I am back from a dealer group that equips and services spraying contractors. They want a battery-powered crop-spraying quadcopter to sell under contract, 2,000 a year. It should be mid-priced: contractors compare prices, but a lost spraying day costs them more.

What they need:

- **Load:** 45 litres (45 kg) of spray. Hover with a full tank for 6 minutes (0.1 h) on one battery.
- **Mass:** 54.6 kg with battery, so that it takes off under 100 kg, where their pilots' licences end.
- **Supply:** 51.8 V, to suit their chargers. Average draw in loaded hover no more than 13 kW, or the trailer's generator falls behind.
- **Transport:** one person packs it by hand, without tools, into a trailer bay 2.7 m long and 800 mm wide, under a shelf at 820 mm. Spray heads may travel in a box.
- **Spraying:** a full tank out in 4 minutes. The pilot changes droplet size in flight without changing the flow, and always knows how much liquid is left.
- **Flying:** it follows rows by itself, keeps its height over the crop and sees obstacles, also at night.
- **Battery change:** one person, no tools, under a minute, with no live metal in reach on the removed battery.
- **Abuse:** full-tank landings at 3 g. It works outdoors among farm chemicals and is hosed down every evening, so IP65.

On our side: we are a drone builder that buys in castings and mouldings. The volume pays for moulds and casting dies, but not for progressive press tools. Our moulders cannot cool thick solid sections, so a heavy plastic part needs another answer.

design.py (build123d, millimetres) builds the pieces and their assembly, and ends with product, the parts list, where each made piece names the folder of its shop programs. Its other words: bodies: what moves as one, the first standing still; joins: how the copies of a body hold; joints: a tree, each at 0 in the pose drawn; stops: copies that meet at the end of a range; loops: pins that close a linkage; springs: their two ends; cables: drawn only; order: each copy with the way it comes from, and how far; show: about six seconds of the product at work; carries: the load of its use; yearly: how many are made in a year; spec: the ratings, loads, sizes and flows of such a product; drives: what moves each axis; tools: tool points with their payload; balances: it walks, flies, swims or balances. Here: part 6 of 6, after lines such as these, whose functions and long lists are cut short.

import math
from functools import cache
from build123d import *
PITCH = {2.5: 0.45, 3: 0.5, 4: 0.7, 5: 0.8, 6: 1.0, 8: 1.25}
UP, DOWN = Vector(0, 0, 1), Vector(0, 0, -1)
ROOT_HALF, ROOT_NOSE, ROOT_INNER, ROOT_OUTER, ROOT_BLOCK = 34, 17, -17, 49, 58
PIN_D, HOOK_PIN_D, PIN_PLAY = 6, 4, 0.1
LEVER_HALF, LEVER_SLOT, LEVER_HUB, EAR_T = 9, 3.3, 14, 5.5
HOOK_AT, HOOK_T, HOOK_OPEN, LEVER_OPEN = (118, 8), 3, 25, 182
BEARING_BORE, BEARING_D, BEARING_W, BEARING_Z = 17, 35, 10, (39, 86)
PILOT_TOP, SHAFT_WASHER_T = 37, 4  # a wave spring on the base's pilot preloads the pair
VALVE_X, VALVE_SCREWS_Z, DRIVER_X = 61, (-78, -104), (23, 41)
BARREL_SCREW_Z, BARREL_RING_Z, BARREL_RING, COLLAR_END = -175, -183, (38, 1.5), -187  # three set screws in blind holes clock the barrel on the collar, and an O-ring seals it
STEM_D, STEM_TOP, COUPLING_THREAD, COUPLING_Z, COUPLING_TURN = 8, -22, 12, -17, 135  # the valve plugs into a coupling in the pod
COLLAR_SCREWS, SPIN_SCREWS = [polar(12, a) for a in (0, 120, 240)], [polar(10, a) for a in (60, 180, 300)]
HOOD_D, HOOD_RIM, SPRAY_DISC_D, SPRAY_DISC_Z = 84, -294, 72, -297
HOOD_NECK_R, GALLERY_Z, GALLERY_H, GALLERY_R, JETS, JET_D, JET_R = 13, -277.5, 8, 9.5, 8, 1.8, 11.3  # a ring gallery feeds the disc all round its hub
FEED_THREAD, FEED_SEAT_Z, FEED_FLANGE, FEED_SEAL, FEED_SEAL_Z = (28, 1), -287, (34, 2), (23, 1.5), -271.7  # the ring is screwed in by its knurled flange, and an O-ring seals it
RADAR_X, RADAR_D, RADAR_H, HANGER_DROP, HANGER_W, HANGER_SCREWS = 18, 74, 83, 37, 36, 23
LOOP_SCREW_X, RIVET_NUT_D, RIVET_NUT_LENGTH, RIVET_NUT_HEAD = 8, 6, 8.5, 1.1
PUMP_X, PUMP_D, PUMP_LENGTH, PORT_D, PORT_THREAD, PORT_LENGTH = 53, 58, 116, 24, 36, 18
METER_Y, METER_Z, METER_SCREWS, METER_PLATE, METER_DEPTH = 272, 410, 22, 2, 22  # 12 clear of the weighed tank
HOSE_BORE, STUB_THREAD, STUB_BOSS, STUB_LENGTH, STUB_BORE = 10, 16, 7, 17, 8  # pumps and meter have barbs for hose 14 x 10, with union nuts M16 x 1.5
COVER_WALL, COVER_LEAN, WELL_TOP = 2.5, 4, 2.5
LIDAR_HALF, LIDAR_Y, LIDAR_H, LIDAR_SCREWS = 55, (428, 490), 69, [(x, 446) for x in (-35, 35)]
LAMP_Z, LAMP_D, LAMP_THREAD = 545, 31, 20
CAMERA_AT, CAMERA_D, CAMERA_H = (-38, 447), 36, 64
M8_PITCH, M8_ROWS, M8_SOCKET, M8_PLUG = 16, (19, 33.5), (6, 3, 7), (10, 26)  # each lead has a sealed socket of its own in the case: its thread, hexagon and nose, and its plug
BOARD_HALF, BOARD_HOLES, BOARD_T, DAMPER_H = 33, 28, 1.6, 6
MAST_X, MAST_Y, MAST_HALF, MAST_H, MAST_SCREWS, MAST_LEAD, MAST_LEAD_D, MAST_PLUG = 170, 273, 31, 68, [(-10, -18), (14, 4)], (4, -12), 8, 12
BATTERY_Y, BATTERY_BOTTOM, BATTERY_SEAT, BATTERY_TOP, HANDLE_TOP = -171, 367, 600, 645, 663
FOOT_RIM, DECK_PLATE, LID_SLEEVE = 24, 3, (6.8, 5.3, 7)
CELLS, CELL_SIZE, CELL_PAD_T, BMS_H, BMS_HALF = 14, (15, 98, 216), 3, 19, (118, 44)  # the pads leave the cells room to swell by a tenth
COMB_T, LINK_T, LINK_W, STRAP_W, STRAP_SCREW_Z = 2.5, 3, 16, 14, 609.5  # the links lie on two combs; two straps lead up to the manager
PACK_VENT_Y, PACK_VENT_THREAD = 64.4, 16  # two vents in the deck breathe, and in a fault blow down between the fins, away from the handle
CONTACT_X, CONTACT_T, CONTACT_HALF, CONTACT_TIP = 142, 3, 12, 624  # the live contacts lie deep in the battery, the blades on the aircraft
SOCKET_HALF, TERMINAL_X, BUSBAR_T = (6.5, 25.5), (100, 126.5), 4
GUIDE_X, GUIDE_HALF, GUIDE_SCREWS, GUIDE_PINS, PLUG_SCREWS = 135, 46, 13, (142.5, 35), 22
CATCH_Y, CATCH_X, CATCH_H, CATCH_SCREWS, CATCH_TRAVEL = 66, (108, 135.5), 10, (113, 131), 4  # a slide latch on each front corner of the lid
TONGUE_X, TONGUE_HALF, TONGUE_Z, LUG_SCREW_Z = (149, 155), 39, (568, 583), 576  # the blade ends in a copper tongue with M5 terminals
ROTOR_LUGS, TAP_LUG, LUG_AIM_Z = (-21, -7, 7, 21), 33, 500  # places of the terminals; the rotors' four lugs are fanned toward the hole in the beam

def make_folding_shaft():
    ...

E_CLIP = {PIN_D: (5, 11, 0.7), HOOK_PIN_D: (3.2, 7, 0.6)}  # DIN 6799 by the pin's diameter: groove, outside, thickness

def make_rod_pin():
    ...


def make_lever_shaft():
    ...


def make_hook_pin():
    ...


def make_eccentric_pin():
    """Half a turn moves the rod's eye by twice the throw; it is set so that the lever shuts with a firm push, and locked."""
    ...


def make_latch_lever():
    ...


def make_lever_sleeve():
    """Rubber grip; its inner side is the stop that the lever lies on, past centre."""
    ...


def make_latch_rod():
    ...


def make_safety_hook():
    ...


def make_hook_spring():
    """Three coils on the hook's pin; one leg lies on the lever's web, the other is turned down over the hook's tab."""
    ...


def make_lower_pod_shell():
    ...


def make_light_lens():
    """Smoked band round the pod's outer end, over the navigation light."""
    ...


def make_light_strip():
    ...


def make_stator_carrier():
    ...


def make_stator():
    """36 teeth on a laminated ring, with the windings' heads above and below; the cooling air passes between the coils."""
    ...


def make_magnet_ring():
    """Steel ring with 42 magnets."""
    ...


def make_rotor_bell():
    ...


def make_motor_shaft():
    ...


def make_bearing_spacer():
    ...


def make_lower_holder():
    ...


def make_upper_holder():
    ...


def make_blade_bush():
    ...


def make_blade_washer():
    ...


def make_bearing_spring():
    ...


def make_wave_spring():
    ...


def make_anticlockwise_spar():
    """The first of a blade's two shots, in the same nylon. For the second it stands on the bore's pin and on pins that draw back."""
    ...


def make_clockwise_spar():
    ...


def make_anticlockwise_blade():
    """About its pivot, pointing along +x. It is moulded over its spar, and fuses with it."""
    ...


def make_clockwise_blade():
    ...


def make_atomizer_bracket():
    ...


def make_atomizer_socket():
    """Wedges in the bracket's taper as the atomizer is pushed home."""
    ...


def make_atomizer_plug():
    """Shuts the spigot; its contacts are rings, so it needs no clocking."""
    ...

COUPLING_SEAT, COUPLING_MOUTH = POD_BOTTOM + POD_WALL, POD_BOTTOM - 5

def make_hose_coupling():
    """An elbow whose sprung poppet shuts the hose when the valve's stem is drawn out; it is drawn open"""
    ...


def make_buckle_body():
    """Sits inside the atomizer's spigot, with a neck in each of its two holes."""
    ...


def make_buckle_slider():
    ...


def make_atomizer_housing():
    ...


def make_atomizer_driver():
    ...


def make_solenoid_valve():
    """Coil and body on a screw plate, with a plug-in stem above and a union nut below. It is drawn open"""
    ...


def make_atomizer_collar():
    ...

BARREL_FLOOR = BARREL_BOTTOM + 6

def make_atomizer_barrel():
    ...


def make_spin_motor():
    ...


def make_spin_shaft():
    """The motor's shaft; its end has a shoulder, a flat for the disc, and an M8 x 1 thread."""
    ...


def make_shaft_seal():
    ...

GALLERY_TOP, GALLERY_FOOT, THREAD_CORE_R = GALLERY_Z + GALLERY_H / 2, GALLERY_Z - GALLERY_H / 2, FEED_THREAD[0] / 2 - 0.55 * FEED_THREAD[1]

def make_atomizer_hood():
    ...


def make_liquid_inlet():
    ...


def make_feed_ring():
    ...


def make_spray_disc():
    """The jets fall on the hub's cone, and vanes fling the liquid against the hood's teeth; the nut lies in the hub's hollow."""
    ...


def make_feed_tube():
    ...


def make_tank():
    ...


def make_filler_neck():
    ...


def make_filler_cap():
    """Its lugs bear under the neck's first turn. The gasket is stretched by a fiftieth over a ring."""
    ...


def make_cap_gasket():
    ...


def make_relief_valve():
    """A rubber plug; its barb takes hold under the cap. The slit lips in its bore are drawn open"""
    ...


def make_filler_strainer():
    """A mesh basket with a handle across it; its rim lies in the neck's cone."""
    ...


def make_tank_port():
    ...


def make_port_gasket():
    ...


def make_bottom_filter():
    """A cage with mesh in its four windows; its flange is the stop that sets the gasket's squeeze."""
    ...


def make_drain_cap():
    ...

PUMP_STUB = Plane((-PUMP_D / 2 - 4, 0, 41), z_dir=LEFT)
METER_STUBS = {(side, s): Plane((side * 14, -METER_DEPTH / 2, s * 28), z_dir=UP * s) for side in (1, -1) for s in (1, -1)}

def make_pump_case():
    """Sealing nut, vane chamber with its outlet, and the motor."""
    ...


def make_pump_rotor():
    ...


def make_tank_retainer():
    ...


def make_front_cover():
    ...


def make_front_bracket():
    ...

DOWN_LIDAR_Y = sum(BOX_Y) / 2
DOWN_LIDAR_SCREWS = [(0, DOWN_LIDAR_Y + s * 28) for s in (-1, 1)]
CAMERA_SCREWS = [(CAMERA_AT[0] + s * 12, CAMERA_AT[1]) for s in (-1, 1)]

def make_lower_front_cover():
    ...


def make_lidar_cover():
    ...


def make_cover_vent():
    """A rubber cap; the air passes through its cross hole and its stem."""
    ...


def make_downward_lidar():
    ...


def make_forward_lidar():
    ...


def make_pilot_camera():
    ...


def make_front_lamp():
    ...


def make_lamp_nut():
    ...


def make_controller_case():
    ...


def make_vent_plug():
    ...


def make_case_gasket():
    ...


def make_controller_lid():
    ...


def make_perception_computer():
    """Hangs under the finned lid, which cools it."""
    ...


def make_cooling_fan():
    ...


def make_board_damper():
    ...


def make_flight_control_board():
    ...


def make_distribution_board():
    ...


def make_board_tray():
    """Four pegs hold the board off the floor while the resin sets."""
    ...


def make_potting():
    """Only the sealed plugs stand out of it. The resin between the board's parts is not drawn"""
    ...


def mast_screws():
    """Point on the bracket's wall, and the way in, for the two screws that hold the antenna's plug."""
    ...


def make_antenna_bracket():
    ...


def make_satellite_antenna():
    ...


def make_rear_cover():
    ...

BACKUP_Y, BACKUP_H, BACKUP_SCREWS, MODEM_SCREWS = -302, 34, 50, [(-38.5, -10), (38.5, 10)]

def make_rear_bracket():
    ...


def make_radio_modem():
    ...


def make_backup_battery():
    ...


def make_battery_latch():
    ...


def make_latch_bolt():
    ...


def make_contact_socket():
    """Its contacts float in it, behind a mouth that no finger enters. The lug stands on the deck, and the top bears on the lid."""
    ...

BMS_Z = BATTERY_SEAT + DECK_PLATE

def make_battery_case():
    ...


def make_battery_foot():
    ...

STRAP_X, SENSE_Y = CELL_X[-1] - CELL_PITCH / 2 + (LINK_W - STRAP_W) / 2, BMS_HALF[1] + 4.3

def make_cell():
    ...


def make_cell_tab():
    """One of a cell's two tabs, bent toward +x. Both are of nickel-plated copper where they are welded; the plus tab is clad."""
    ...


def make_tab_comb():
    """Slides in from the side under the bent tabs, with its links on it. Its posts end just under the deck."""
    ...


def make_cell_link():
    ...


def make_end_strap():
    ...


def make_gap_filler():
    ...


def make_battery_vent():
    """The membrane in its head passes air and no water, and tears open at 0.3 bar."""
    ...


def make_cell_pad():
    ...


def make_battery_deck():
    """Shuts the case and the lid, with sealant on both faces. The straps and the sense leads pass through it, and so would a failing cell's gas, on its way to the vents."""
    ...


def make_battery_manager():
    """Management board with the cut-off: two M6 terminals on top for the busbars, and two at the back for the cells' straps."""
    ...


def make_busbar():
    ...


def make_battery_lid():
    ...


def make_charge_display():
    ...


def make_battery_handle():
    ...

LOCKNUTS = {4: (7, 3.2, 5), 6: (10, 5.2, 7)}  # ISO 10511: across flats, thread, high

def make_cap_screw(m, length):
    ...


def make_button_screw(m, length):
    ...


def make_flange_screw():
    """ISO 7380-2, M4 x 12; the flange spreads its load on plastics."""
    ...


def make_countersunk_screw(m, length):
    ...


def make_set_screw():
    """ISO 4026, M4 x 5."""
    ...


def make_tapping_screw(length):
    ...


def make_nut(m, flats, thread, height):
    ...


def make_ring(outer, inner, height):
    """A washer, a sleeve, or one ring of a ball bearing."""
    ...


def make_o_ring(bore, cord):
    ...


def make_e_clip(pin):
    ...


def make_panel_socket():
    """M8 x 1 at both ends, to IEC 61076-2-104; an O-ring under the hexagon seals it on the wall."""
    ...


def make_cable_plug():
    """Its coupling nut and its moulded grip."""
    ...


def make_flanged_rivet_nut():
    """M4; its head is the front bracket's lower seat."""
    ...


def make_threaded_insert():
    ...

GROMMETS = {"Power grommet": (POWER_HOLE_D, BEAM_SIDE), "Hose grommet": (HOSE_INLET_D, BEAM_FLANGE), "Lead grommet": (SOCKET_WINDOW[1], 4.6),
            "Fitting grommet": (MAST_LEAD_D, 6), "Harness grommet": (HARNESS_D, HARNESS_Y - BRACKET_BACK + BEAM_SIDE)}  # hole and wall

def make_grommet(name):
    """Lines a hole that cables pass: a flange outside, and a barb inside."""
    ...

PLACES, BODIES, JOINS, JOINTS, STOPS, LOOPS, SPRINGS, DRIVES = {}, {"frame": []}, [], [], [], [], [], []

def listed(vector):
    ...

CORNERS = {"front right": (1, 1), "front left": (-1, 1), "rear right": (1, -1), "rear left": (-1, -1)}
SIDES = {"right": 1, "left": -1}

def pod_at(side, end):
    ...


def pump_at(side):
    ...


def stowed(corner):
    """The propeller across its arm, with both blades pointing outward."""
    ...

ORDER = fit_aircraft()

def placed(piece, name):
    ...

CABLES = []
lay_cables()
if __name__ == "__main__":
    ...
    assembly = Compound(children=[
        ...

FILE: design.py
        *placed(make_stator_carrier(), "Stator carrier"),  # Stator carrier
        *placed(make_stator(), "Stator"),  # Stator
        *placed(make_bearing_spacer(), "Bearing spacer"),  # Bearing spacer
        *placed(make_rotor_bell(), "Rotor bell"),  # Rotor bell
        *placed(make_magnet_ring(), "Magnet ring"),  # Magnet ring
        *placed(make_motor_shaft(), "Motor shaft"),  # Motor shaft
        *placed(make_atomizer_bracket(), "Atomizer bracket"),  # Atomizer bracket
        *placed(make_lower_pod_shell(), "Lower pod shell"),  # Lower pod shell
        *placed(make_light_strip(), "Light strip"),  # Light strip
        *placed(make_light_lens(), "Light lens"),  # Light lens
        *placed(make_latch_lever(), "Latch lever"),  # Latch lever
        *placed(make_lever_sleeve(), "Lever sleeve"),  # Lever sleeve
        *placed(make_latch_rod(), "Latch rod"),  # Latch rod
        *placed(make_rod_pin(), "Rod pin"),  # Rod pin
        *placed(make_lever_shaft(), "Lever shaft"),  # Lever shaft
        *placed(make_safety_hook(), "Safety hook"),  # Safety hook
        *placed(make_hook_spring(), "Hook spring"),  # Hook spring
        *placed(make_hook_pin(), "Hook pin"),  # Hook pin
        *placed(make_atomizer_housing(), "Atomizer housing"),  # Atomizer housing
        *placed(make_atomizer_driver(), "Atomizer driver"),  # Atomizer driver
        *placed(make_atomizer_collar(), "Atomizer collar"),  # Atomizer collar
        *placed(make_buckle_body(), "Buckle body"),  # Buckle body
        *placed(make_buckle_slider(), "Buckle slider"),  # Buckle slider
        *placed(make_threaded_insert(), "Threaded insert"),  # Threaded insert
        *placed(make_solenoid_valve(), "Solenoid valve"),  # Solenoid valve
        *placed(make_atomizer_barrel(), "Atomizer barrel"),  # Atomizer barrel
        *placed(make_spin_motor(), "Spin motor"),  # Spin motor
        *placed(make_spin_shaft(), "Spin shaft"),  # Spin shaft
        *placed(make_shaft_seal(), "Shaft seal"),  # Shaft seal
        *placed(make_feed_tube(), "Feed tube"),  # Feed tube
        *placed(make_atomizer_hood(), "Atomizer hood"),  # Atomizer hood
        *placed(make_spray_disc(), "Spray disc"),  # Spray disc
        *placed(make_liquid_inlet(), "Liquid inlet"),  # Liquid inlet
        *placed(make_feed_ring(), "Feed ring"),  # Feed ring
        *placed(make_atomizer_plug(), "Atomizer plug"),  # Atomizer plug
        *placed(make_atomizer_socket(), "Atomizer socket"),  # Atomizer socket
        *placed(make_hose_coupling(), "Hose coupling"),  # Hose coupling
        *placed(make_folding_shaft(), "Folding shaft"),  # Folding shaft
        *placed(make_eccentric_pin(), "Eccentric pin"),  # Eccentric pin
        *placed(make_tank(), "Tank"),  # Tank
        *placed(make_filler_neck(), "Filler neck"),  # Filler neck
        *placed(make_tank_port(), "Tank port"),  # Tank port
        *placed(make_tank_retainer(), "Tank retainer"),  # Tank retainer
        *placed(make_bottom_filter(), "Bottom filter"),  # Bottom filter
        *placed(make_pump_case(), "Pump case"),  # Pump case
        *placed(make_pump_rotor(), "Pump rotor"),  # Pump rotor
        *placed(make_port_gasket(), "Port gasket"),  # Port gasket
        *placed(make_drain_cap(), "Drain cap"),  # Drain cap
        *placed(make_filler_strainer(), "Filler strainer"),  # Filler strainer
        *placed(make_filler_cap(), "Filler cap"),  # Filler cap
        *placed(make_relief_valve(), "Relief valve"),  # Relief valve
        *placed(make_cap_gasket(), "Cap gasket"),  # Cap gasket
        *placed(make_front_bracket(), "Front bracket"),  # Front bracket
        *placed(make_front_lamp(), "Front lamp"),  # Front lamp
        *placed(make_lamp_nut(), "Lamp nut"),  # Lamp nut
        *placed(make_forward_lidar(), "Forward lidar"),  # Forward lidar
        *placed(make_controller_case(), "Controller case"),  # Controller case
        *placed(make_panel_socket(), "Signal socket"),  # Signal socket
        *placed(make_panel_socket(), "Ethernet socket"),  # Ethernet socket
        *placed(make_cable_plug(), "Signal plug"),  # Signal plug
        *placed(make_cable_plug(), "Ethernet plug"),  # Ethernet plug
        *placed(make_vent_plug(), "Vent plug"),  # Vent plug
        *placed(make_board_damper(), "Board damper"),  # Board damper
        *placed(make_flight_control_board(), "Flight control board"),  # Flight control board
        *placed(make_case_gasket(), "Case gasket"),  # Case gasket
        *placed(make_controller_lid(), "Controller lid"),  # Controller lid
        *placed(make_cooling_fan(), "Cooling fan"),  # Cooling fan
        *placed(make_distribution_board(), "Distribution board"),  # Distribution board
        *placed(make_board_tray(), "Board tray"),  # Board tray
        *placed(make_potting(), "Potting"),  # Potting
        *placed(make_perception_computer(), "Perception computer"),  # Perception computer
        *placed(make_flanged_rivet_nut(), "Flanged rivet nut"),  # Flanged rivet nut
        *placed(make_antenna_bracket(), "Antenna bracket"),  # Antenna bracket
        *placed(make_satellite_antenna(), "Satellite antenna"),  # Satellite antenna
        *placed(make_front_cover(), "Front cover"),  # Front cover
        *placed(make_lower_front_cover(), "Lower front cover"),  # Lower front cover
        *placed(make_downward_lidar(), "Downward lidar"),  # Downward lidar
        *placed(make_pilot_camera(), "Pilot camera"),  # Pilot camera
        *placed(make_lidar_cover(), "Lidar cover"),  # Lidar cover
        *placed(make_cover_vent(), "Cover vent"),  # Cover vent
        *placed(make_rear_bracket(), "Rear bracket"),  # Rear bracket
        *placed(make_backup_battery(), "Backup battery"),  # Backup battery
        *placed(make_radio_modem(), "Radio modem"),  # Radio modem
        *placed(make_rear_cover(), "Rear cover"),  # Rear cover
        *placed(make_lower_holder(), "Lower holder"),  # Lower holder
        *placed(make_blade_bush(), "Blade bush"),  # Blade bush
        *placed(make_blade_washer(), "Blade washer"),  # Blade washer
        *placed(make_anticlockwise_blade(), "Anticlockwise blade"),  # Anticlockwise blade
        *placed(make_wave_spring(), "Wave spring"),  # Wave spring
        *placed(make_upper_holder(), "Upper holder"),  # Upper holder
        *placed(make_clockwise_blade(), "Clockwise blade"),  # Clockwise blade
        *placed(make_anticlockwise_spar(), "Anticlockwise spar"),  # Anticlockwise spar
        *placed(make_clockwise_spar(), "Clockwise spar"),  # Clockwise spar
        *placed(make_battery_case(), "Battery case"),  # Battery case
        *placed(make_battery_foot(), "Battery foot"),  # Battery foot
        *placed(make_cell(), "Cell"),  # Cell
        *placed(make_cell_tab(), "Cell tab"),  # Cell tab
        *placed(make_tab_comb(), "Tab comb"),  # Tab comb
        *placed(make_cell_link(), "Cell link"),  # Cell link
        *placed(make_end_strap(), "End strap"),  # End strap
        *placed(make_gap_filler(), "Gap filler"),  # Gap filler
        *placed(make_battery_vent(), "Battery vent"),  # Battery vent
        *placed(make_nut(PACK_VENT_THREAD, 19, 4, 4), "Vent nut"),  # Vent nut
        *placed(make_battery_manager(), "Battery manager"),  # Battery manager
        *placed(make_cell_pad(), "Cell pad"),  # Cell pad
        *placed(make_battery_deck(), "Battery deck"),  # Battery deck
        *placed(make_contact_socket(), "Contact socket"),  # Contact socket
        *placed(make_busbar(), "Busbar"),  # Busbar
        *placed(make_battery_latch(), "Battery latch"),  # Battery latch
        *placed(make_latch_bolt(), "Latch bolt"),  # Latch bolt
        *placed(make_battery_lid(), "Battery lid"),  # Battery lid
        *placed(make_charge_display(), "Charge display"),  # Charge display
        *placed(make_battery_handle(), "Battery handle"),  # Battery handle
        *placed(make_ring(22.8, BEARING_BORE, BEARING_W), "Bearing inner ring"),  # Bearing inner ring
        *placed(make_ring(BEARING_D, 22.9, BEARING_W), "Bearing outer ring"),  # Bearing outer ring
        *placed(make_bearing_spring(), "Bearing spring"),  # Bearing spring
        *placed(make_button_screw(8, 35), "Blade bolt, thread lock"),  # Blade bolt, thread lock
        *placed(make_button_screw(3, 8), "Button screw M3x8"),  # Button screw M3x8
        *placed(make_button_screw(4, 6), "Button screw M4x6"),  # Button screw M4x6
        *placed(make_cap_screw(3, 10), "Cap screw M3x10"),  # Cap screw M3x10
        *placed(make_cap_screw(3, 14), "Cap screw M3x14"),  # Cap screw M3x14
        *placed(make_cap_screw(3, 6), "Cap screw M3x6"),  # Cap screw M3x6
        *placed(make_cap_screw(3, 8), "Cap screw M3x8"),  # Cap screw M3x8
        *placed(make_cap_screw(4, 10), "Cap screw M4x10"),  # Cap screw M4x10
        *placed(make_cap_screw(4, 12), "Cap screw M4x12"),  # Cap screw M4x12
        *placed(make_cap_screw(4, 32), "Cap screw M4x32"),  # Cap screw M4x32
        *placed(make_cap_screw(4, 40), "Cap screw M4x40"),  # Cap screw M4x40
        *placed(make_cap_screw(4, 45), "Cap screw M4x45"),  # Cap screw M4x45
        *placed(make_cap_screw(5, 16), "Cap screw M5x16"),  # Cap screw M5x16
        *placed(make_cap_screw(5, 20), "Cap screw M5x20"),  # Cap screw M5x20
        *placed(make_cap_screw(5, 8), "Cap screw M5x8"),  # Cap screw M5x8
        *placed(make_cap_screw(6, 12), "Cap screw M6x12"),  # Cap screw M6x12
        *placed(make_set_screw(), "Set screw M4x5"),  # Set screw M4x5
        *placed(make_nut(COUPLING_THREAD, 16, 3.5, 3.5), "Coupling nut"),  # Coupling nut
        *placed(make_o_ring(*BARREL_RING), "Barrel O-ring"),  # Barrel O-ring
        *placed(make_o_ring(*FEED_SEAL), "Feed O-ring"),  # Feed O-ring
        *placed(make_countersunk_screw(4, 12), "Countersunk screw M4x12"),  # Countersunk screw M4x12
        *placed(make_countersunk_screw(5, 16), "Countersunk screw M5x16"),  # Countersunk screw M5x16
        *placed(make_nut(8, 13, 4, 4), "Disc nut"),  # Disc nut
        *placed(make_e_clip(HOOK_PIN_D), "E-clip 3.2"),  # E-clip 3.2
        *placed(make_e_clip(PIN_D), "E-clip 5"),  # E-clip 5
        *placed(make_grommet("Fitting grommet"), "Fitting grommet"),  # Fitting grommet
        *placed(make_flange_screw(), "Flange screw"),  # Flange screw
        *placed(make_grommet("Harness grommet"), "Harness grommet"),  # Harness grommet
        *placed(make_countersunk_screw(4, 20), "Holder screw, thread lock"),  # Holder screw, thread lock
        *placed(make_grommet("Hose grommet"), "Hose grommet"),  # Hose grommet
        *placed(make_grommet("Lead grommet"), "Lead grommet"),  # Lead grommet
        *placed(make_ring(*LID_SLEEVE), "Lid sleeve"),  # Lid sleeve
        *placed(make_nut(4, *LOCKNUTS[4]), "Locknut M4"),  # Locknut M4
        *placed(make_nut(6, *LOCKNUTS[6]), "Locknut M6"),  # Locknut M6
        *placed(make_cap_screw(6, 20), "Motor screw, thread lock"),  # Motor screw, thread lock
        *placed(make_grommet("Power grommet"), "Power grommet"),  # Power grommet
        *placed(make_cap_screw(6, 16), "Shaft screw, thread lock"),  # Shaft screw, thread lock
        *placed(make_ring(22, 6.6, SHAFT_WASHER_T), "Shaft washer"),  # Shaft washer
        *placed(make_tapping_screw(13), "Tapping screw 2.9x13"),  # Tapping screw 2.9x13
        *placed(make_tapping_screw(9.5), "Tapping screw 2.9x9.5"),  # Tapping screw 2.9x9.5
        *placed(make_nut(6, 10, 3, 3), "Thin nut M6"),  # Thin nut M6
        *placed(make_ring(12, 6.4, 1.6), "Washer M6"),  # Washer M6
        *placed(make_ring(16, 8.4, 1.6), "Washer M8"),  # Washer M8
    ])


def thread(d, start, end, male=False, pitch=None):
    return {"male": male, "d": d, "pitch": pitch or PITCH[d], "from": listed(start), "to": listed(end)}


def stub_thread(on):
    return thread(STUB_THREAD, on.origin, on.offset(STUB_BOSS).origin, True, 1.5)


def made(material, finish, *names, **more):
    return {name: {"folder": name.lower().replace(" ", "_"), "material": material, "finish": finish, **more} for name in names}


def bought(name, finish, material, grams, *threads, **more):
    return {"bought": name, "finish": finish, "material": material, "grams": grams, **({"threads": list(threads)} if threads else {}), **more}


BLACK, ANODISED, BLACK_PLASTIC, BLUE = "#232427 paint", "#232427 anodised", "#26272a plastic", "#2448d8 plastic"
ROTOR_MOTOR = "frameless brushless outrunner motor 128 x 28, 36 slots 42 poles, 60 rpm/V, 52 V 4 kW (6.5 kW peak), sensorless, windings coated with resin, air gaps between the coils open"
SPIN_MOTOR = "sealed brushless motor 36 x 68, 52 V 235 W, 15000 rpm, with Hall sensors"
PUMP = "vane pump with brushless motor, driver and Hall sensors, 52 V 110 W, 12 L/min, isolated CAN"
M8_CODES = {"Signal": "A", "Ethernet": "D"}
POUCH_CELL = "lithium-polymer pouch cell 3.7 V 29 Ah, 20 C"
BUCKLE = "spring buckle with locking pin and thumb button"
SLIDE_LATCH = "spring slide latch with a stroke of 4 and a hold-open detent"
PORT_NUT = thread(PORT_THREAD, (0, 0, 5), (0, 0, PORT_LENGTH + 2), pitch=2)
HANGER_THREADS = [thread(3, (0, s * HANGER_SCREWS, 0), (0, s * HANGER_SCREWS, -7)) for s in (-1, 1)]
SCREW_FINISH = "#2e2f32 zinc flake"  # every screw that goes into metal has a locking patch
SCREW_STANDARDS = {"Cap screw": "ISO4762", "Button screw": "ISO7380", "Countersunk screw": "ISO10642", "Set screw": "ISO4026", "Tapping screw": "TAPPING", "Locknut": "ISO10511", "Washer": "ISO7089"}

PIECES = {
    **made("aluminium 6063-T6", ANODISED, "Right beam", "Left beam", "Front beam", "Rear beam", "Radar bracket", "Tank retainer", "Battery case"),
    **made("aluminium A380", BLACK, "Right fitting", "Left fitting", "Arm root", "Latch lever", "Motor base", "Clamp cap", "Stator carrier", "Rotor bell", "Atomizer bracket",
           "Right gear seat", "Left gear seat", "Controller case", "Controller lid"),
    **made("aluminium 6061-T6", BLACK, "Right skid", "Left skid"),
    **made("aluminium 6061-T6", ANODISED, "Front support rod", "Rear support rod"),
    **made("aluminium 6061-T6", "aluminium", "Tube liner", "Bearing spacer"),
    **made("aluminium 6061-T6", "#2a6be6 anodised", "Atomizer collar"),
    **made("aluminium 6061-T6", "#2455dc anodised", "Atomizer barrel"),
    **made("aluminium 7075-T6", ANODISED, "Lower holder", "Upper holder"),
    **made("aluminium 5052-H32", ANODISED, "Meter bracket"),
    **made("alloy steel 42CrMo4", "zinc steel", "Latch rod"),
    **made("stainless steel 304", "stainless steel", "Safety hook", "Feed tube"),
    **made("stainless steel 420", "stainless steel", "Rod pin", "Lever shaft", "Hook pin"),
    **made("stainless steel 420", "stainless steel", "Eccentric pin", threads=[thread(6, (0, 0, -LEVER_HALF - 0.5), (0, 0, -LEVER_HALF - 10), True)]),
    **made("stainless steel 420", "stainless steel", "Folding shaft", threads=[thread(6, (0, 0, -2 * ROOT_HALF - 0.9), (0, 0, -2 * ROOT_HALF - 10.9), True)]),
    **made("stainless steel 303", "stainless steel", "Motor shaft", "Blade bush", "Latch post"),
    **made("stainless steel 303", "blackened steel", "Liquid inlet"),
    **made("copper", "silver", "Busbar"),
    **made("copper", "copper", "Cell link", "End strap"),
    **made("ASA", BLUE, "Front cover", "Rear cover", "Upper pod shell", "Lower pod shell"),
    **made("ASA", BLACK_PLASTIC, "Lower front cover", "Lidar cover"),
    **made("PC-ABS V0", BLACK_PLASTIC, "Board tray"),
    **made("PC", "#1b1c20 plastic", "Light lens"),
    **made("PC V0", "#b9bbbd plastic", "Battery lid", "Battery deck", "Tab comb"),
    **made("PA6-GF30", BLACK_PLASTIC, "Front bracket", "Rear bracket", "Antenna bracket", "Battery guide", "Battery foot", "Arm clip", "Right rod seat", "Left rod seat", "Atomizer housing"),
    **made("PA6-GF30", "#3b3c3f plastic", "Anticlockwise blade", "Clockwise blade", "Anticlockwise spar", "Clockwise spar"),
    **made("PA6-GF30", "#3b3c3f plastic", "Battery handle"),
    **made("acetal (POM)", BLACK_PLASTIC, "Spray disc", "Blade washer"),
    **made("acetal (POM)", BLACK_PLASTIC, "Atomizer hood", threads=[thread(FEED_THREAD[0], (0, 0, FEED_SEAT_Z), (0, 0, GALLERY_FOOT), False, FEED_THREAD[1])]),
    **made("acetal (POM)", BLACK_PLASTIC, "Feed ring", threads=[thread(FEED_THREAD[0], (0, 0, FEED_SEAT_Z + 1.5), (0, 0, GALLERY_FOOT), True, FEED_THREAD[1])]),
    **made("HDPE", "#e4e5e8 plastic", "Tank", "Filler neck"),
    **made("PP", "#8b9393 plastic", "Filler cap"),
    **made("rubber EPDM", "black rubber", "Lever sleeve", "Sensor pad", "Case gasket", "Plug grommet"),
    **made("rubber FKM", "black rubber", "Cap gasket", "Port gasket"),
    **made("foam", "#45464a rubber", "Cell pad"),  # self-adhesive on both faces
    **made("FR4", "green", "Flight control board", "Distribution board"),
    "Arm tube": bought("carbon fibre tube 50 x 46, cut, slotted and drilled", "#1c1c1e plastic", "carbon fibre", 300),
    "Fold bush": bought("flanged plain bush 10 x 12 x 12, bronze with PTFE", "bronze", "bronze", 5),
    "Hook spring": bought("torsion spring 0.7 x 6.2, 3 coils, FREE 40 degrees", "stainless steel", "stainless spring steel 301", 0.3, flexible=True),
    "Stator": bought(ROTOR_MOTOR, "copper", "electrical steel", 1250),
    "Magnet ring": bought(ROTOR_MOTOR, "steel", "steel", 480),
    "Rotor controller": bought("brushless motor controller 52 V 120 A (200 A peak in the phases), sensorless field-oriented, opto-isolated throttle input, isolated CAN, "
                               "fused outlet with a bus port of its own, light output 12 V 0.3 A, three sealed sockets, potted", BLACK, "aluminium", 340),
    "Arm plug": bought("keyed plug, two contacts 60 V 150 A and four for signals, sealed, moulded on its leads", BLACK_PLASTIC, "PBT", 22),
    "Pod plug": bought("keyed plug, six contacts 60 V 10 A, sealed, moulded on its leads", BLACK_PLASTIC, "PBT", 4),
    "Phase plug": bought("three-pole motor plug 60 V 200 A with screw ears, sealed, moulded on the motor's leads", BLACK_PLASTIC, "PBT", 20),
    "Light strip": bought("navigation light strip 12 V 2 W, sealed", "white plastic", "TPU", 6, flexible=True),
    "Bearing outer ring": {"bought": "BEARING 6003"},  # 2RS: sealed on both sides
    "Bearing inner ring": {"bought": "BEARING 6003"},
    "Shaft washer": bought("thick washer 22 x 6.6 x 4", "stainless steel", "stainless steel", 11),
    "Bearing spring": bought("bearing preload wave spring 34.5 x 27, strip 0.5, three waves, FREE 2.9 mm, 120 N at 2 mm", "stainless steel", "stainless spring steel 301", 1, flexible=True),
    "Window guard": bought("edge trim for a wall of 6, cut to length", "black rubber", "rubber EPDM", 2),
    "Spin motor": bought(SPIN_MOTOR, BLACK, "aluminium", 190, *[thread(3, (x, y, BARREL_FLOOR), (x, y, BARREL_FLOOR + 6)) for x, y in SPIN_SCREWS]),
    "Spin shaft": bought(SPIN_MOTOR, "stainless steel", "stainless steel", 60, thread(8, (0, 0, SPRAY_DISC_Z + 5), (0, 0, SPRAY_DISC_Z - 3), True, 1)),
    "Shaft seal": bought("lip seal 10 x 14 x 3, FKM", "black rubber", "rubber FKM", 0.5),
    "Disc nut": {"bought": "ISO4035 M8x1"},
    "Atomizer driver": bought("brushless motor and valve driver 52 V 8 A, CAN, potted", BLACK_PLASTIC, "epoxy", 25),
    "Solenoid valve": bought("solenoid valve 52 V 5 W, normally closed, FKM seals", BLACK_PLASTIC, "PP", 85),
    "Hose coupling": bought("self-sealing plug-in coupling for a stem of 8, elbow for hose 10, M12 panel mount, FKM seals", BLACK_PLASTIC, "PP", 9,
                            thread(COUPLING_THREAD, (0, 0, COUPLING_SEAT), (0, 0, COUPLING_MOUTH), True, 1)),
    "Coupling nut": bought("panel nut M12 x 1", BLACK_PLASTIC, "PP", 0.5, thread(COUPLING_THREAD, (0, 0, 0), (0, 0, 3.5), False, 1)),
    "Atomizer plug": bought("round blind-mate plug, four ring contacts, 60 V 10 A, sealed", BLACK_PLASTIC, "PBT", 11),
    "Atomizer socket": bought("round blind-mate socket, four ring contacts, 60 V 10 A, sealed", BLACK_PLASTIC, "PBT", 8),
    "Barrel O-ring": {"bought": "ORING 38x1.5", "material": "rubber FKM"},
    "Feed O-ring": {"bought": "ORING 23x1.5", "material": "rubber FKM"},
    "Buckle body": bought(BUCKLE, BLACK_PLASTIC, "PA6-GF30", 4),
    "Buckle slider": bought(BUCKLE, "stainless steel", "stainless steel", 12),
    "Radar": bought("360 degree imaging radar 12 V 12 W, Ethernet", BLACK_PLASTIC, "PC", 330, *HANGER_THREADS),
    "Ground lamp": bought("LED ground lamp 12 V 6 W", BLACK_PLASTIC, "aluminium", 90, *HANGER_THREADS),
    "Rod antenna": bought("rod antenna 2.4 GHz and 4G", BLACK_PLASTIC, "ABS", 20, thread(6, (0, 0, 0), (0, 0, 7), True)),
    "Clip buffer": bought("push-in rubber buffer 8 x 2.5", "black rubber", "rubber EPDM", 0.2),
    "Satellite antenna": bought("satellite antenna, four-band helix, with receiver, 12 V 0.5 W, CAN", BLACK_PLASTIC, "ASA", 60,
                                *[thread(3, at - UP * MAST_H + way * COVER_WALL, at - UP * MAST_H + way * 9) for at, way in mast_screws()]),
    "Weighing sensor": bought("strain-gauge weighing sensor 50 kg, with amplifier, 12 V, CAN", BLACK, "aluminium", 65),
    "Loop clamp": bought("loop clamp for hose 14", BLACK_PLASTIC, "PA6", 3),
    "Hose tee": bought("hose tee 14 x 10 x 10 with union nuts", BLACK_PLASTIC, "PP", 9),
    "Flow meter": bought("ultrasonic flow meter, two channels, 12 V 1 W", BLACK_PLASTIC, "PP", 150, *[thread(3, (s * METER_SCREWS, 0, 0), (s * METER_SCREWS, -8, 0)) for s in (-1, 1)],
                         *map(stub_thread, METER_STUBS.values())),

    "Hose nut": bought("union nut M16 x 1.5 for hose 14 x 10", BLACK_PLASTIC, "PP", 2, thread(STUB_THREAD, (0, 0, 0), (0, 0, STUB_BOSS + 1), False, 1.5)),
    "Tank port": bought("spin-weld tank fitting M36 x 2", "#e4e5e8 plastic", "HDPE", 14, thread(PORT_THREAD, (0, 0, 3), (0, 0, PORT_LENGTH), True, 2)),
    "Drain cap": bought("drain cap M36 x 2", BLACK_PLASTIC, "PP", 25, PORT_NUT),
    "Bottom filter": bought("suction filter 19 x 48 with flange, 50 mesh", "stainless steel", "stainless steel", 12),
    "Pump case": bought(PUMP, BLACK_PLASTIC, "PP", 430, PORT_NUT, stub_thread(PUMP_STUB)),
    "Pump rotor": bought(PUMP, "black rubber", "stainless steel", 60),
    "Relief valve": bought("tank breather and relief valve 12, FKM", "#8b9393 rubber", "rubber FKM", 2),
    "Filler strainer": bought("filler strainer with handle, 100 mesh", "stainless steel", "stainless steel", 45),
    "Forward lidar": bought("forward lidar 12 V 8 W, Ethernet", "#17181b plastic", "aluminium", 420, *[thread(4, (x, y, 0), (x, y, 8)) for x, y in LIDAR_SCREWS]),
    "Downward lidar": bought("downward lidar 12 V 6 W, Ethernet", "#17181b plastic", "aluminium", 260, *[thread(3, (x, y - DOWN_LIDAR_Y, 0), (x, y - DOWN_LIDAR_Y, -7)) for x, y in DOWN_LIDAR_SCREWS]),
    "Pilot camera": bought("pilot-view camera 12 V 3 W, Ethernet", BLACK_PLASTIC, "PC", 70, *[thread(3, (x - CAMERA_AT[0], 0, 0), (x - CAMERA_AT[0], 0, -7)) for x, _ in CAMERA_SCREWS]),
    "Front lamp": bought("LED lamp 12 V 8 W, M20 panel mount", "clear", "aluminium", 30, thread(LAMP_THREAD, (0, 0, 0), (0, 0, -16), True, 1.5)),
    "Lamp nut": bought("locknut M20 x 1.5", "zinc steel", "brass", 6, thread(LAMP_THREAD, (0, 0, 0), (0, 0, 4), False, 1.5)),
    "Cooling fan": bought("fan 40 x 10, 12 V 1 W, IP68", BLACK_PLASTIC, "PBT", 20),
    "Perception computer": bought("vision computer module with video encoder, five-port Ethernet switch and CAN, 12 V 10 W", "aluminium", "aluminium", 75),
    "Potting": bought("epoxy potting compound, flexibilised and heat-conducting", "#55585c plastic", "epoxy", 70),
    "Board damper": bought("rubber damper 8 x 6, M3 stud and M3 socket", "black rubber", "brass", 1.5, thread(3, (0, 0, 0), (0, 0, -5), True), thread(3, (0, 0, DAMPER_H), (0, 0, 1))),
    **{f"{kind} socket": bought(f"panel socket M8, four poles, {code}-coded, with O-ring and flying leads, sealed, IP67", "nickel", "brass", 5,
                                thread(8, (0, 0, 0), (0, 0, -M8_SOCKET[0]), True, 1), thread(8, (0, 0, M8_SOCKET[1]), (0, 0, sum(M8_SOCKET[1:])), True, 1)) for kind, code in M8_CODES.items()},
    **{f"{kind} plug": bought(f"cable plug M8, four poles, {code}-coded, moulded on its lead, IP67", BLACK_PLASTIC, "PA6", 4, thread(8, (0, 0, 0), (0, 0, M8_SOCKET[2]), False, 1))
       for kind, code in M8_CODES.items()},
    "Vent plug": bought("pressure vent M6 with membrane and seal, IP67", BLACK_PLASTIC, "PA6", 0.5, thread(6, (0, 0, 0), (0, 0, -6), True)),
    "Cover vent": bought("push-in vent cap for a hole of 5", "black rubber", "rubber EPDM", 0.3),
    "Threaded insert": {"bought": "INSERT M3x4"},
    "Flange screw": bought("ISO 7380-2 flanged button screw M4 x 12", SCREW_FINISH, "steel", 1.5, thread(4, (0, 0, 0), (0, 0, -12), True)),
    "Thin nut M6": {"bought": "ISO4035 M6"},
    "Wave spring": bought("wave spring 38 x 14.5, strip 0.25, three waves, FREE 2.2 mm, 110 N at 1 mm", "stainless steel", "stainless spring steel 301", 1.5, flexible=True),
    "Flanged rivet nut": bought("blind rivet nut M4, flat head", "stainless steel", "stainless steel", 1.3, thread(4, (0, 0, RIVET_NUT_HEAD), (0, 0, -RIVET_NUT_LENGTH))),
    "Rivet nut": bought("blind rivet nut M4, small countersunk head", "stainless steel", "stainless steel", 1, thread(4, (0, 0, 0), (0, 0, -RIVET_NUT_LENGTH))),
    **{name: bought(f"rubber grommet for a hole of {d}", "black rubber", "rubber EPDM", 1) for name, (d, _) in GROMMETS.items()},
    **{f"{name}, thread lock": {"bought": size, "finish": SCREW_FINISH}
       for name, size in (("Shaft screw", "ISO4762 M6x16"), ("Motor screw", "ISO4762 M6x20"), ("Holder screw", "ISO10642 M4x20"), ("Blade bolt", "ISO7380 M8x35"))},
    "Backup battery": bought("backup battery LiFePO4 9.6 V 2.5 Ah in a gasketed box, with protection, thermistor and a charger for 12 V 0.3 A", BLACK_PLASTIC, "PC", 290,
                             *[thread(3, (x, y, BACKUP_H), (x, y, BACKUP_H - 7)) for x, y in MODEM_SCREWS]),
    "Radio modem": bought("radio modem 2.4 GHz, 4G and Wi-Fi, 12 V 4 W, CAN and Ethernet, sealed", "aluminium", "aluminium", 45),
    "Contact socket": bought("touch-proof blade socket 350 A (600 A for 30 s) with four signal contacts, floating, sealed", BLACK_PLASTIC, "copper", 85,
                             thread(6, (TERMINAL_X[1], 0, BMS_Z + BMS_H), (TERMINAL_X[1], 0, BMS_Z + BMS_H - 12))),
    "Contact plug": bought("blade plug 350 A (600 A for 30 s) with four signal pins and five M5 terminals", BLACK_PLASTIC, "copper", 140,
                           *[thread(5, *[(x, y, LUG_SCREW_Z) for x in TONGUE_X]) for y in (*ROTOR_LUGS, TAP_LUG)],
                           *[thread(3, (CONTACT_X, s * PLUG_SCREWS, BATTERY_SEAT - 3), (CONTACT_X, s * PLUG_SCREWS, BATTERY_SEAT - 11)) for s in (-1, 1)]),
    "Cable lug": bought("tubular cable lug 16 mm2, M5", "tin", "copper", 7),
    "Tap lug": bought("tubular cable lug 4 mm2, M5", "tin", "copper", 2),
    "Fuse block": bought("sealed fuse block 80 V with leads, four mini blade fuses: two of 3 A, two of 5 A", BLACK_PLASTIC, "PBT", 40),
    "Battery latch": bought(SLIDE_LATCH, BLACK_PLASTIC, "zinc", 9, *[thread(3, (x, 0, BATTERY_TOP), (x, 0, BATTERY_TOP + 4.5)) for x in CATCH_SCREWS]),
    "Latch bolt": bought(SLIDE_LATCH, BLACK, "stainless steel", 4),
    "Cell": bought(POUCH_CELL, "aluminium", "lithium polymer", 717),
    "Cell tab": bought(POUCH_CELL, "nickel", "copper", 1.5),
    "Gap filler": bought("two-part heat-conducting gap filler, 2 W/mK, insulating", "#7fa3b8 rubber", "silicone", 200),
    "Battery vent": bought("battery breather and burst vent M16 x 1.5 with membrane and seal, IP67, opens at 0.3 bar", BLACK_PLASTIC, "PA6", 3, thread(PACK_VENT_THREAD, (0, 0, 0), (0, 0, -8), True, 1.5)),
    "Vent nut": bought("locknut M16 x 1.5", "zinc steel", "brass", 4, thread(PACK_VENT_THREAD, (0, 0, 0), (0, 0, 4), False, 1.5)),
    "Battery manager": bought("battery management unit 14S 350 A (600 A for 30 s) with balancer and sense leads, switch, precharge, fuse, protection, thermistors and two CAN ports", "green", "FR4", 650,
                              *[thread(6, (s * TERMINAL_X[0], 0, BMS_H), (s * TERMINAL_X[0], 0, BMS_H - 12)) for s in (-1, 1)],
                              *[thread(6, *[(s * STRAP_X, deep - BMS_HALF[1], STRAP_SCREW_Z - BMS_Z) for deep in (0, 12)]) for s in (-1, 1)]),
    "Lid sleeve": bought("compression limiter 5.3 x 6.8 x 7", "stainless steel", "stainless steel", 0.4),
    "Charge display": bought("membrane panel with power button, charge lights and flat tail", "#55585c plastic", "PET", 4),
    **{f"E-clip {groove}": {"bought": f"DIN6799 {groove}", "finish": "stainless steel"} for groove, _, _ in E_CLIP.values()},
    **{name: {"bought": name.replace(kind, standard), "finish": SCREW_FINISH} for name in PLACES for kind, standard in SCREW_STANDARDS.items() if name.startswith(kind)},
}


def in_atomizer(*point):
    return listed((pod_at(1, 1) * Pos(*point)).position)


SPRAYING = {**{f"{corner} rotor": 1080 for corner in CORNERS}, **{f"{corner} disc": 2160 for corner in CORNERS}, **{f"{word} pump": 1440 for word in SIDES}}
FLOWS = [{"of": "water", "bar": 0.1, "in": listed((pump_at(1) * Pos(0, 0, -2)).position), "out": listed((pump_at(1) * Pos(-43, 0, 41)).position), "bore": 6},
         {"of": "water", "bar": 0.5, "in": in_atomizer(VALVE_X, 0, COUPLING_Z), "out": in_atomizer(-JET_R, 0, GALLERY_Z), "bore": 3},
         {"of": "water", "bar": 0.3, "in": in_atomizer(-JET_R, 0, GALLERY_Z), "out": in_atomizer(-JET_R, 0, FEED_SEAT_Z - FEED_FLANGE[1] - 1.5), "bore": 1.5}]
STOWING = {joint: turn + SPRAYING.get(joint, 0) for corner in CORNERS for joint, turn in stowed(corner).items()}

product = {
    "name": "Crop-spraying quadcopter",
    "yearly": 2000,
    "balances": True,
    "pieces": PIECES,
    "bodies": BODIES,
    "joins": JOINS,
    "joints": JOINTS,
    "stops": STOPS,
    "loops": LOOPS,
    "springs": SPRINGS,
    "drives": DRIVES,
    "tools": [{"on": "Tank-1", "at": [0, 70, 520], "payload_kg": 45}],
    # Rails: 51.8 V from the battery (350 A, and 600 A for 30 s; the drives take 335 A at their rating and 530 A at their peak); 51.8 V from the fuse block, one fuse
    # for each distribution board (3 A) and each pump (5 A); and 12 V from the two distribution boards (3.5 A each; the right one gives 3.2 A, the left one 3.1 A).
    # The flight control board makes its own 3.3 V from either 12 V rail or from the backup battery, which feeds nothing else (0.2 A). Its processor senses both rails, holds
    # the backup on for as long as the aircraft flies, and lets it go after 100 s on the ground without a battery. The backup is charged from the right rail.
    # The battery manager's switch cuts all drives. The power button works it through the display's tail, and the remote through modem, bus and the contacts' signal pins,
    # which also bring the cells' volts, the current and the temperatures to the flight controller.
    # Each rotor motor: three 6.5 mm leads of 10 mm2 and a plug to its controller (100 A rated, 176 A at peak torque). The controller's arm plug has two 7 mm leads from lugs on
    # the contact plugs, and a 5 mm cable straight from the flight controller: a throttle line of its own into an opto-coupler, and isolated CAN for telemetry and spraying.
    # Each side has one CAN bus of 250 kbit/s (branches may be 11 m long, and are under 2 m), ended with 120 Ohm on the flight control board and on the distribution board. No rotor needs it to fly.
    # Each atomizer motor and valve: from the driver in its housing (8 A), which plugs into a 4 mm lead from the rotor controller's fused outlet.
    # Each navigation light: two cores from the rotor controller's 12 V light output. The pod plug's six contacts are plus, minus, the bus pair and these two.
    # Each pump (own driver, 3 A): two 3 mm leads, plus from its fuse, and a bus cable. Each distribution board: two 1.5 mm cores, plus from its fuse.
    # Lidars, radar, camera, perception computer, lamps, fan, flow meter, weighing sensors, satellite antennas and modem: 12 V from a distribution board.
    # Video and point clouds go by Ethernet from camera, lidars and radar to the perception computer, and on to the modem; only its results go on the bus.
    # Cables that share one of a board's outlets branch in the loom; each is drawn all the way from the plug
    # Hoses: pump to flow meter, flow meter to a tee under the side beam, and from there through the beam and each arm to its valve.
    "cables": CABLES,
    "order": ORDER,
    "show": [{"light": True, "seconds": 0.4}, {"move": SPRAYING, "seconds": 3.5, "steady": True},
             {"move": {**STOWING, **{f"rear {word} hook": HOOK_OPEN for word in SIDES}}, "seconds": 0.9}, {"move": {f"rear {word} lever": 135 for word in SIDES}, "seconds": 1.2}],
    "carries": [{"on": ["Tank-1"], "newtons": 440}],
    "spec": {"grams": 54600, "size": [None, None, 820], "volts": 51.8, "watts": 13000, "run_hours": 0.1, "ip": 65, "use": "outdoor", "flows": FLOWS},
}
